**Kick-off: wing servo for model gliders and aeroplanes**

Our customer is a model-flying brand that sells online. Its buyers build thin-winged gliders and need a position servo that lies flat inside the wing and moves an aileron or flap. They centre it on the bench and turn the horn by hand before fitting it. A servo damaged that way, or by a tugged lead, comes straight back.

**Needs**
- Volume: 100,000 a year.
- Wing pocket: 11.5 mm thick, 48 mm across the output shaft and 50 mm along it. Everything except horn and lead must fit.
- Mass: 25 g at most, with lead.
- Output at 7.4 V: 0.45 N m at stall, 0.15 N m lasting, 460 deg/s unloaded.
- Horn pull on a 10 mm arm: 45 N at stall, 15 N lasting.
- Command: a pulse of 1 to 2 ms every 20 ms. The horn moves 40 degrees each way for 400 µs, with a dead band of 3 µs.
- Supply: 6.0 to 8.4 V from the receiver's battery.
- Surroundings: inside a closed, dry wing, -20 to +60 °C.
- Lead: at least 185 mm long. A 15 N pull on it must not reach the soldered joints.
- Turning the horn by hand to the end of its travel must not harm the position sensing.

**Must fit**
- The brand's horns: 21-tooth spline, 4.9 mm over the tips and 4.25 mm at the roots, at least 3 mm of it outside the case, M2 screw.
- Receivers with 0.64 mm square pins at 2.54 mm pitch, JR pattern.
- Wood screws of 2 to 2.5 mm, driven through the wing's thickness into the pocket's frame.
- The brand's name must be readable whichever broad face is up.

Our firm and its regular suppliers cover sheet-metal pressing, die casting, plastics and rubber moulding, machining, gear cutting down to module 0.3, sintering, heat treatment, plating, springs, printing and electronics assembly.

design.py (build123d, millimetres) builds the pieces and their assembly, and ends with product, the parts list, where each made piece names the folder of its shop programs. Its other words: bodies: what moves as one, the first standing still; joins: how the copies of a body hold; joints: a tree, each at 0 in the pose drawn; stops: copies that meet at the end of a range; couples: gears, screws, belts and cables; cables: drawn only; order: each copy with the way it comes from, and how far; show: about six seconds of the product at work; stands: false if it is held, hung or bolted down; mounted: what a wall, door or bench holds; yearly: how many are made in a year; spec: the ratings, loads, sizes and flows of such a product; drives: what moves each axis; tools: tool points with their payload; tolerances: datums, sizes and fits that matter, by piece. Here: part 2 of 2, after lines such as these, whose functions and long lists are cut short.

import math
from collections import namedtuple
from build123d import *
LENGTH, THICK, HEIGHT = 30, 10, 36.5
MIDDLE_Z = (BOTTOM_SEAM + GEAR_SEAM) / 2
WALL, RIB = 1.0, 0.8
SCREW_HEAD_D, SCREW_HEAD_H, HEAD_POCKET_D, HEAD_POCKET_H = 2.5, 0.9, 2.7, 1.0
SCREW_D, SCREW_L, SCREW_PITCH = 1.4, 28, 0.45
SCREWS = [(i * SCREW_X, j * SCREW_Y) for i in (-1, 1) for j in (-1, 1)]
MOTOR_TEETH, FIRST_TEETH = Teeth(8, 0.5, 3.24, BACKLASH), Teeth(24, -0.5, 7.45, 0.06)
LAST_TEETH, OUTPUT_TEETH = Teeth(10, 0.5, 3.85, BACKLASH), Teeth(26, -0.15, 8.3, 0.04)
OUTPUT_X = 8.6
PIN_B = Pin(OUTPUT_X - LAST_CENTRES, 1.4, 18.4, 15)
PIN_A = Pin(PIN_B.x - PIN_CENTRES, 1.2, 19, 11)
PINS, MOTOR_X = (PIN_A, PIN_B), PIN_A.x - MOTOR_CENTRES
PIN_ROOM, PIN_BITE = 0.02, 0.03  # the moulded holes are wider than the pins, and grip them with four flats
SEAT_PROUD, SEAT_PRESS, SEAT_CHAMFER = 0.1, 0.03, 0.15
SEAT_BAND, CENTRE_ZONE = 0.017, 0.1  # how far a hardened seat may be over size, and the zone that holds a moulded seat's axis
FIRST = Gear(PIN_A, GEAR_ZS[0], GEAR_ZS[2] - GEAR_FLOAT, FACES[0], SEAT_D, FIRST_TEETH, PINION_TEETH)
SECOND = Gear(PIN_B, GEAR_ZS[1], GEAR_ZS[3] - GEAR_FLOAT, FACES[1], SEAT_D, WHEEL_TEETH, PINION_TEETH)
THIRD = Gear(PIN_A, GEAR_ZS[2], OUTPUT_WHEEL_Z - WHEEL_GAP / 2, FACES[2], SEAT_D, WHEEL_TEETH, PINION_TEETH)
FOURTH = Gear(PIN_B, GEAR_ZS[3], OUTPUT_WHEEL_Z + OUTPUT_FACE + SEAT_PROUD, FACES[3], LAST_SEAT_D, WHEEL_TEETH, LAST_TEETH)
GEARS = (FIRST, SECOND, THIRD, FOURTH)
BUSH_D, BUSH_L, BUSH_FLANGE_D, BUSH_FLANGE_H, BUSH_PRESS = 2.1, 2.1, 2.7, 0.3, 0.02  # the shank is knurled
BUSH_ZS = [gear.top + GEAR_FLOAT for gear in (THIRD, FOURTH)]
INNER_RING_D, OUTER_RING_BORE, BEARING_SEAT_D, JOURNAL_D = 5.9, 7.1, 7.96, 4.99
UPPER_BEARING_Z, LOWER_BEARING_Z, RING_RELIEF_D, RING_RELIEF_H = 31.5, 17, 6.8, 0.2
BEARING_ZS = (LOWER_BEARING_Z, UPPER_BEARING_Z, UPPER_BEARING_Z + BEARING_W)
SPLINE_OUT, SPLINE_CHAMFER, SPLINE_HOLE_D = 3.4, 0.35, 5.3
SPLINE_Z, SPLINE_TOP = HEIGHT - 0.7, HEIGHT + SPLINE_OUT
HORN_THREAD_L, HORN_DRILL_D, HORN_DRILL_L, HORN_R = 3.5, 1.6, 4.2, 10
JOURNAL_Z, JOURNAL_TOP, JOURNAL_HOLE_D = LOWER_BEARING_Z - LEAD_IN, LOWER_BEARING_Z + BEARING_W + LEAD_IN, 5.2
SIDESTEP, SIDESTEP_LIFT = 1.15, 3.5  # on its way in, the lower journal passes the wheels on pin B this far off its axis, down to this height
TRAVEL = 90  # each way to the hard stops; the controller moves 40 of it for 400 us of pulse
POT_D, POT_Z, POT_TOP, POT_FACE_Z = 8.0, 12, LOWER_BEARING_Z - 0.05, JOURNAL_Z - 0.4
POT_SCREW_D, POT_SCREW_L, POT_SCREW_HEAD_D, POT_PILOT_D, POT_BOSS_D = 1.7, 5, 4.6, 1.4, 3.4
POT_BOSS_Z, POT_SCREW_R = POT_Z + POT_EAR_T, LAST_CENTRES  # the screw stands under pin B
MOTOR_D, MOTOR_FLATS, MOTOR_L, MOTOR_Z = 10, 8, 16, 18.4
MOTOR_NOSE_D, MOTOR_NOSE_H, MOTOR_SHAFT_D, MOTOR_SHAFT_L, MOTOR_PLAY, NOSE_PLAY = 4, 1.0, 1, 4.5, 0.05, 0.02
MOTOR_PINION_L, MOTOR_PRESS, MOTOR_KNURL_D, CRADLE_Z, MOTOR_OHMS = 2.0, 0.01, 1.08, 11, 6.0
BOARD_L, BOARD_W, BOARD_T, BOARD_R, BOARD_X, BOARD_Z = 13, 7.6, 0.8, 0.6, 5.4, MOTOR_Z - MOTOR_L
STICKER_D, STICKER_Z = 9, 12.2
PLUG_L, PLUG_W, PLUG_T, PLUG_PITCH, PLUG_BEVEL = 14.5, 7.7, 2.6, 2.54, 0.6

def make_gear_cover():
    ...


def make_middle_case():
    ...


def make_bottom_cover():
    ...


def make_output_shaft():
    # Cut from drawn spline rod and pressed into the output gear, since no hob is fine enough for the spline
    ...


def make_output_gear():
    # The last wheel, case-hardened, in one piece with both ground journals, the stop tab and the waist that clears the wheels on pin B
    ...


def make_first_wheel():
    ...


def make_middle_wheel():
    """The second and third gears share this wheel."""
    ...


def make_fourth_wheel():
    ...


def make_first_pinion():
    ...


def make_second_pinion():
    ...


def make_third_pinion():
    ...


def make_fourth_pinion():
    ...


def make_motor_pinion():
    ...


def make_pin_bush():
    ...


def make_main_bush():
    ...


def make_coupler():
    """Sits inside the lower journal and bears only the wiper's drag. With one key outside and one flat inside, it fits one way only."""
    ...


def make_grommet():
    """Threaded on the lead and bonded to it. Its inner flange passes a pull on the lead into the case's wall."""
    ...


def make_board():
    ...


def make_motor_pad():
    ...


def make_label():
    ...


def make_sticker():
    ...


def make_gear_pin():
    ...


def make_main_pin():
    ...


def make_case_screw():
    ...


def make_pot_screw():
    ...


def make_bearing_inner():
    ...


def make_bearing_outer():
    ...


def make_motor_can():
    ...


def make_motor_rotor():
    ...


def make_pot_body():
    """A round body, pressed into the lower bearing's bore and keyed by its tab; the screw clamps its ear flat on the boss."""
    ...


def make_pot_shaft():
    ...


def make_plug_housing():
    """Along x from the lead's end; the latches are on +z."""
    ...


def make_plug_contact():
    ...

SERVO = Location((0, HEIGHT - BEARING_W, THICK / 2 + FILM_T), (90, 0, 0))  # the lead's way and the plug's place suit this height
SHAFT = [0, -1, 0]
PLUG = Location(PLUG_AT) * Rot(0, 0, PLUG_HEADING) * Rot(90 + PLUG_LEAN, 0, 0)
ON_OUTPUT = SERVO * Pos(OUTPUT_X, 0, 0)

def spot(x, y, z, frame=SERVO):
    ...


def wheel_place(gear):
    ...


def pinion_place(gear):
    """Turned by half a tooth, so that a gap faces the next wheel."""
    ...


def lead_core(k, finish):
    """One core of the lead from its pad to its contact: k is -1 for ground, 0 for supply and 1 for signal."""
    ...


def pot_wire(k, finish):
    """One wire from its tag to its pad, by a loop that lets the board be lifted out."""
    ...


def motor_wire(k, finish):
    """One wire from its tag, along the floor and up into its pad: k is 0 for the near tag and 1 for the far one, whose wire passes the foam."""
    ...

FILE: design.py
if __name__ == "__main__":
    case_screw, contact, pad = make_case_screw(), make_plug_contact(), make_motor_pad()
    inner, outer, middle_wheel, label = make_bearing_inner(), make_bearing_outer(), make_middle_wheel(), make_label()
    assembly = Compound(children=[
        SERVO * make_middle_case(),  # Middle case-1
        SERVO * make_gear_cover(),  # Gear cover-1
        SERVO * make_bottom_cover(),  # Bottom cover-1
        *[SERVO * Pos(x, y, HEAD_POCKET_H) * Rot(180, 0, 0) * case_screw for x, y in SCREWS],  # Case screw
        ON_OUTPUT * make_output_shaft(),  # Output shaft-1
        ON_OUTPUT * make_output_gear(),  # Output gear-1
        *[ON_OUTPUT * Pos(0, 0, z) * inner for z in BEARING_ZS],  # Bearing inner ring
        *[ON_OUTPUT * Pos(0, 0, z) * outer for z in BEARING_ZS],  # Bearing outer ring
        ON_OUTPUT * Pos(0, 0, JOURNAL_Z) * make_coupler(),  # Coupler-1
        ON_OUTPUT * make_pot_body(),  # Potentiometer body-1
        ON_OUTPUT * make_pot_shaft(),  # Potentiometer shaft-1
        ON_OUTPUT * Pos(-POT_SCREW_R, 0, POT_Z) * Rot(180, 0, 0) * make_pot_screw(),  # Potentiometer screw-1
        SERVO * Pos(PIN_A.x, 0, PIN_A.z) * make_gear_pin(),  # Gear pin-1
        SERVO * Pos(PIN_B.x, 0, PIN_B.z) * make_main_pin(),  # Main pin-1
        SERVO * Pos(PIN_A.x, 0, BUSH_ZS[0]) * make_pin_bush(),  # Pin bush-1
        SERVO * Pos(PIN_B.x, 0, BUSH_ZS[1]) * make_main_bush(),  # Main bush-1
        wheel_place(FIRST) * make_first_wheel(),  # First wheel-1
        pinion_place(FIRST) * make_first_pinion(),  # First pinion-1
        *[wheel_place(gear) * middle_wheel for gear in (SECOND, THIRD)],  # Middle wheel
        pinion_place(SECOND) * make_second_pinion(),  # Second pinion-1
        pinion_place(THIRD) * make_third_pinion(),  # Third pinion-1
        wheel_place(FOURTH) * make_fourth_wheel(),  # Fourth wheel-1
        pinion_place(FOURTH) * make_fourth_pinion(),  # Fourth pinion-1
        SERVO * Pos(MOTOR_X, 0, MOTOR_Z) * make_motor_can(),  # Motor can-1
        SERVO * Pos(MOTOR_X, 0, MOTOR_Z) * make_motor_rotor(),  # Motor rotor-1
        SERVO * Pos(MOTOR_X, 0, MOTOR_Z + MOTOR_SHAFT_L - MOTOR_PINION_L) * Rot(0, 0, 180 / MOTOR_TEETH.count) * make_motor_pinion(),  # Motor pinion-1
        SERVO * Pos(MOTOR_X, 0, WALL) * pad,  # Motor pad-1
        SERVO * Pos(BOARD_X - WALL / 2, 0, WALL) * pad,  # Board pad-1
        SERVO * Pos(BOARD_X, 0, BOARD_Z) * make_board(),  # Control board-1
        SERVO * make_grommet(),  # Lead grommet-1
        *[SERVO * Pos(0, j * THICK / 2, MIDDLE_Z) * Rot(-90 * j, 0, 0) * label for j in (1, -1)],  # Label
        SERVO * Pos(-LENGTH / 2, 0, STICKER_Z) * Rot(0, -90, 0) * make_sticker(),  # Inspection sticker-1
        PLUG * make_plug_housing(),  # Plug housing-1
        *[PLUG * Pos(0, k * PLUG_PITCH, 0) * contact for k in (-1, 0, 1)],  # Plug contact
    ])

NYLON = {"material": "PA6-GF30", "finish": "#26272a plastic"}
BRASS = {"material": "brass C360", "finish": "brass"}
CASED = {"material": "case-hardening steel 16MnCr5", "finish": "steel"}
MOTOR = "brushed DC motor 1016, flat can 10 x 8 x 16, NdFeB magnets, 6 to 8.4 V, 20000 rpm and 2.6 mN m stall at 6 V, 6 ohm, knurled 1 mm shaft"
POT = "servo potentiometer 8 mm, 5k linear, three-finger wiper, 220 deg, 2 mm D shaft, with mounting ear"
BEARING = "ball bearing MR85, 5 x 8 x 2, open"
JR_PLUG = "JR servo plug, 3 way, 2.54 pitch, 3 A"
BODIES = ("first gear", "second gear", "third gear", "fourth gear")
WHEELS = ("First wheel-1", "Middle wheel-1", "Middle wheel-2", "Fourth wheel-1")
PINIONS = ("First pinion-1", "Second pinion-1", "Third pinion-1", "Fourth pinion-1")
ABOVE, BELOW = SHAFT, [0, 1, 0]

product = {
    "name": "Thin wing digital servo",
    "yearly": 100000,
    "pieces": {
        "Middle case": {"folder": "middle_case", **NYLON},
        "Gear cover": {"folder": "gear_cover", **NYLON},
        "Bottom cover": {"folder": "bottom_cover", **NYLON},
        "Output shaft": {"folder": "output_shaft", **BRASS},
        "Output gear": {"folder": "output_gear", **CASED},
        "First wheel": {"folder": "first_wheel", **BRASS},
        "Middle wheel": {"folder": "middle_wheel", **CASED},
        "Fourth wheel": {"folder": "fourth_wheel", **CASED},
        "First pinion": {"folder": "first_pinion", **CASED},
        "Second pinion": {"folder": "second_pinion", **CASED},
        "Third pinion": {"folder": "third_pinion", **CASED},
        "Fourth pinion": {"folder": "fourth_pinion", **CASED},
        "Motor pinion": {"folder": "motor_pinion", **BRASS},
        "Pin bush": {"folder": "pin_bush", **BRASS},
        "Main bush": {"folder": "main_bush", **BRASS},
        "Coupler": {"folder": "coupler", "material": "acetal (POM)", "finish": "white plastic"},
        "Control board": {"folder": "control_board", "material": "FR4", "finish": "green"},
        "Motor pad": {"folder": "motor_pad", "material": "foam", "finish": "grey foam"},
        "Board pad": {"folder": "motor_pad", "material": "foam", "finish": "grey foam"},
        "Lead grommet": {"folder": "grommet", "material": "TPU", "finish": "black rubber"},
        "Label": {"folder": "label", "material": "PET", "finish": "#2f2f33 plastic"},
        "Inspection sticker": {"folder": "sticker", "material": "PET", "finish": "white plastic"},
        "Case screw": {"bought": "thread-forming screw PA 1.4 x 28, pan head, cross recess", "material": "steel", "finish": "nickel",
                       "threads": [{"male": True, "d": SCREW_D, "pitch": -SCREW_PITCH, "from": [0, 0, 8 - SCREW_L], "to": [0, 0, -SCREW_L]}]},
        "Potentiometer screw": {"bought": "thread-forming screw PWA 1.7 x 5, washer head, cross recess", "material": "steel", "finish": "nickel",
                                "threads": [{"male": True, "d": POT_SCREW_D, "pitch": -SCREW_PITCH, "from": [0, 0, 0], "to": [0, 0, -POT_SCREW_L]}]},
        "Gear pin": {"bought": "hardened and ground pin 1.2 h4 x 11, 60 HRC", "material": "bearing steel 100Cr6", "finish": "steel"},
        "Main pin": {"bought": "hardened and ground pin 1.4 h4 x 15, 60 HRC", "material": "bearing steel 100Cr6", "finish": "steel"},
        "Bearing inner ring": {"bought": BEARING, "material": "bearing steel 100Cr6", "finish": "steel", "grams": 0.1},
        "Bearing outer ring": {"bought": BEARING, "material": "bearing steel 100Cr6", "finish": "steel", "grams": 0.18},
        "Motor can": {"bought": MOTOR, "material": "steel", "finish": "nickel", "grams": 5.2},
        "Motor rotor": {"bought": MOTOR, "material": "steel", "finish": "steel", "grams": 0.12},
        "Potentiometer body": {"bought": POT, "material": "PBT", "finish": "black plastic", "grams": 0.6},
        "Potentiometer shaft": {"bought": POT, "material": "brass", "finish": "brass", "grams": 0.1},
        "Plug housing": {"bought": JR_PLUG, "material": "PA6", "finish": "black plastic"},
        "Plug contact": {"bought": JR_PLUG, "material": "phosphor bronze", "finish": "gold"},
    },
    "bodies": {
        "case": ["Middle case-1"],
        "output": ["Output shaft-1", "Output gear-1", "Coupler-1", "Potentiometer shaft-1", "Bearing inner ring-1", "Bearing inner ring-2", "Bearing inner ring-3"],
        **{body: [w, p] for body, w, p in zip(BODIES, WHEELS, PINIONS)},
        "rotor": ["Motor rotor-1", "Motor pinion-1"],
    },
    "joins": [
        *[[w, p, "press"] for w, p in zip(WHEELS, PINIONS)],
        ["Motor pinion-1", "Motor rotor-1", "press"],
        ["Output shaft-1", "Output gear-1", "press"],
        *[["Coupler-1", shaft, "press"] for shaft in ("Output gear-1", "Potentiometer shaft-1")],
        *[[part, "Middle case-1", "press"] for part in ("Gear pin-1", "Main pin-1", "Bearing outer ring-1", "Potentiometer body-1", "Lead grommet-1")],
        *[[part, "Gear cover-1", "press"] for part in ("Pin bush-1", "Main bush-1", "Bearing outer ring-2", "Bearing outer ring-3")],
        ["Motor can-1", "Middle case-1", "glue"],
        # Pads, labels and sticker are self-adhesive
        *[[pad_name, "Bottom cover-1", "glue"] for pad_name in ("Motor pad-1", "Board pad-1")],
        *[[f"Label-{k}", "Middle case-1", "glue"] for k in (1, 2)],
        ["Inspection sticker-1", "Middle case-1", "glue"],
    ],
    "joints": [
        {"name": "output", "type": "hinge", "on": "case", "moves": "output", "at": spot(OUTPUT_X, 0, UPPER_BEARING_Z), "axis": SHAFT, "range": [-TRAVEL, TRAVEL]},
        *[{"name": body, "type": "hinge", "on": "case", "moves": body, "at": spot(gear.pin.x, 0, gear.z), "axis": SHAFT} for body, gear in zip(BODIES, GEARS)],
        {"name": "rotor", "type": "hinge", "on": "case", "moves": "rotor", "at": spot(MOTOR_X, 0, MOTOR_Z), "axis": SHAFT},
    ],
    "stops": [{"joint": "output", "at": side * TRAVEL, "between": ["Output gear-1", "Middle case-1"]} for side in (-1, 1)],
    # 8:24, three times 8:26, and 10:26 give 267.8 to 1; teeth and pins run in a lithium-soap PAO grease with PTFE (NLGI 1, -40 to 120 C), which isn't drawn
    "couples": [
        {"follows": "fourth gear", "drive": "output", "ratio": -OUTPUT_TEETH.count / FOURTH.pinion.count, "between": ["Fourth pinion-1", "Output gear-1"]},
        *[{"follows": BODIES[k], "drive": BODIES[k + 1], "ratio": -GEARS[k + 1].wheel.count / GEARS[k].pinion.count,
           "between": [PINIONS[k], WHEELS[k + 1]]} for k in (2, 1, 0)],
        {"follows": "rotor", "drive": "first gear", "ratio": -FIRST.wheel.count / MOTOR_TEETH.count, "between": ["Motor pinion-1", "First wheel-1"]},
    ],
    # The train turns 74 rpm at 6 V and passes 70 % of the motor's torque; from 6 V up the controller's current limit holds the stall at 0.46 N m.
    "drives": [{"joint": "output", "by": ["Motor can-1", "Motor rotor-1"], "rated": 0.15, "peak": 0.45, "speed": 460, "brake": False}],
    # The lasting pull at the hole of a horn, which comes loose in the box and isn't drawn; at stall it is 4.6 kg
    "tools": [{"on": "Output shaft-1", "at": spot(OUTPUT_X + HORN_R, 0, SPLINE_TOP), "payload_kg": 1.5}],
    # Supply: 6.0 to 8.4 V from the receiver's battery on the red and brown cores, 0.4 A running and 0.95 A at stall; the plug takes 3 A.
    # Logic: 3.3 V from regulator U2, 5 mA, for controller U1 and the potentiometer.
    # Command: a pulse of 1 to 2 ms on the orange core, to U1.
    # Motor: two wires from the interlocked bridge Q1 to Q4 (1.7 A), which drives, brakes or coasts; U1 holds its mean current under 0.95 A.
    # Potentiometer: three wires to the board, the outer tags to 3.3 V and ground, the middle one (the wiper) to U1's converter. There is no holding brake or stop button.
    "cables": [lead_core(-1, "#6b3a2e plastic"), lead_core(0, "#e0372e plastic"), lead_core(1, "#fbb034 plastic"),
               pot_wire(-1, "red plastic"), pot_wire(0, "white plastic"), pot_wire(1, "black plastic"),
               motor_wire(0, "red plastic"), motor_wire(1, "blue plastic")],
    "order": [
        {"put": ["Middle case-1"]},
        {"put": ["Bearing inner ring-1", "Bearing outer ring-1"], "from": BELOW, "travel": 20},
        # The potentiometer's shaft stands at mid-travel, its flat toward the tab
        {"put": ["Potentiometer body-1", "Potentiometer shaft-1"], "from": BELOW, "travel": 20},
        {"put": ["Potentiometer screw-1"], "from": BELOW, "travel": 18},
        {"put": ["Gear pin-1", "Main pin-1"], "from": ABOVE, "travel": 10},
        {"group": "motor", "steps": [{"put": ["Motor can-1", "Motor rotor-1"]}, {"put": ["Motor pinion-1"], "from": ABOVE, "travel": 4}]},
        {"put": ["@motor"], "from": BELOW, "travel": 24},
        # The lead, with its plug and grommet on, and the five wires are soldered to the board before it goes in
        {"put": ["Plug housing-1", "Plug contact-1", "Plug contact-2", "Plug contact-3"], "from": [0, 0, 1], "travel": 15},
        {"put": ["Lead grommet-1"], "from": BELOW, "travel": 10},
        {"put": ["Control board-1"], "from": BELOW, "travel": 5},
        *[step for body, w, p in zip(BODIES, WHEELS, PINIONS) for step in (
            {"group": body, "steps": [{"put": [p]}, {"put": [w], "from": BELOW, "travel": 3}]},
            {"put": [f"@{body}"], "from": ABOVE, "travel": 13})],
        {"group": "output", "steps": [{"put": ["Output gear-1"]}, {"put": ["Output shaft-1"], "from": ABOVE, "travel": 7},
                                      {"put": ["Coupler-1"], "from": BELOW, "travel": 4}]},
        # Tab toward the shaft end: down beside the wheels, over under them, and down into the bearing, which guides it onto the potentiometer
        {"put": ["@output"], "path": [[0, -SIDESTEP_LIFT, 0], [SIDESTEP, 0, 0], [0, -15, 0]]},
        {"group": "cover", "steps": [{"put": ["Gear cover-1"]}, {"put": ["Pin bush-1", "Main bush-1"], "from": BELOW, "travel": 12},
                                     {"put": ["Bearing inner ring-3", "Bearing outer ring-3"], "from": BELOW, "travel": 14},
                                     {"put": ["Bearing inner ring-2", "Bearing outer ring-2"], "from": BELOW, "travel": 12}]},
        {"put": ["@cover"], "from": ABOVE, "travel": 19},
        {"group": "bottom", "steps": [{"put": ["Bottom cover-1"]}, {"put": ["Motor pad-1", "Board pad-1"], "from": ABOVE, "travel": 6}]},
        {"put": ["@bottom"], "from": BELOW, "travel": 8},
        {"put": [f"Case screw-{k}" for k in (1, 2, 3, 4)], "from": BELOW, "travel": 38},
        {"put": ["Label-1"], "from": [0, 0, 1], "travel": 5},
        {"put": ["Label-2"], "from": [0, 0, -1], "travel": 5},
        {"put": ["Inspection sticker-1"], "from": [-1, 0, 0], "travel": 10},
    ],
    "show": [{"move": {"output": 40}, "seconds": 1}, {"move": {"output": -40}, "seconds": 1.5}, {"move": {"output": 60}, "seconds": 1.2},
             {"move": {"output": -60}, "seconds": 1.5}, {"move": {"output": 0}, "seconds": 0.8}],
    # The wheels' seats are gauged after hardening; the moulds' core pins are set until the gear centres lie in their zones
    "tolerances": {
        **{name: {"features": [{"at": [0, 0, gear.face / 2], "d": gear.seat, "size": [0, SEAT_BAND]}]} for name, gear in (("Middle wheel", SECOND), ("Fourth wheel", FOURTH))},
        **{f"{name} pinion": {"features": [{"at": [(gear.seat + SEAT_PRESS) / 2, 0, gear.face / 2], "size": "h5"}]} for name, gear in (("Second", SECOND), ("Third", THIRD), ("Fourth", FOURTH))},
        "Gear cover": {"features": [{"at": [OUTPUT_X, 0, UPPER_BEARING_Z + WALL], "d": BEARING_SEAT_D, "size": "JS11", "position": CENTRE_ZONE},
                                    *[{"at": [pin.x, 0, z + WALL], "d": BUSH_D, "position": CENTRE_ZONE} for pin, z in zip(PINS, BUSH_ZS)]]},
        "Middle case": {"features": [{"at": [OUTPUT_X, 0, LOWER_BEARING_Z + WALL], "d": BEARING_SEAT_D, "size": "JS11", "position": CENTRE_ZONE},
                                     {"at": [MOTOR_X, 0, MOTOR_Z + WALL], "d": MOTOR_NOSE_D + NOSE_PLAY, "size": "JS11", "position": CENTRE_ZONE},
                                     *[{"at": [pin.x, 0, pin.z + WALL], "d": pin.d + PIN_ROOM, "position": CENTRE_ZONE} for pin in PINS]]},
    },
    "stands": False,
    "mounted": ["Gear cover-1", "Bottom cover-1"],
    # The 23 g include the lead, which weighs about 2.5 g
    "spec": {"grams": 23, "volts": 7.4, "watts": 3,
             "loads": [{"joint": "output", "newton_metres": 0.45}, {"on": "Output shaft-1", "newtons": 45, "way": [1, 0, 0], "at": spot(OUTPUT_X, 0, HEIGHT + SPLINE_OUT / 2)}]},
}
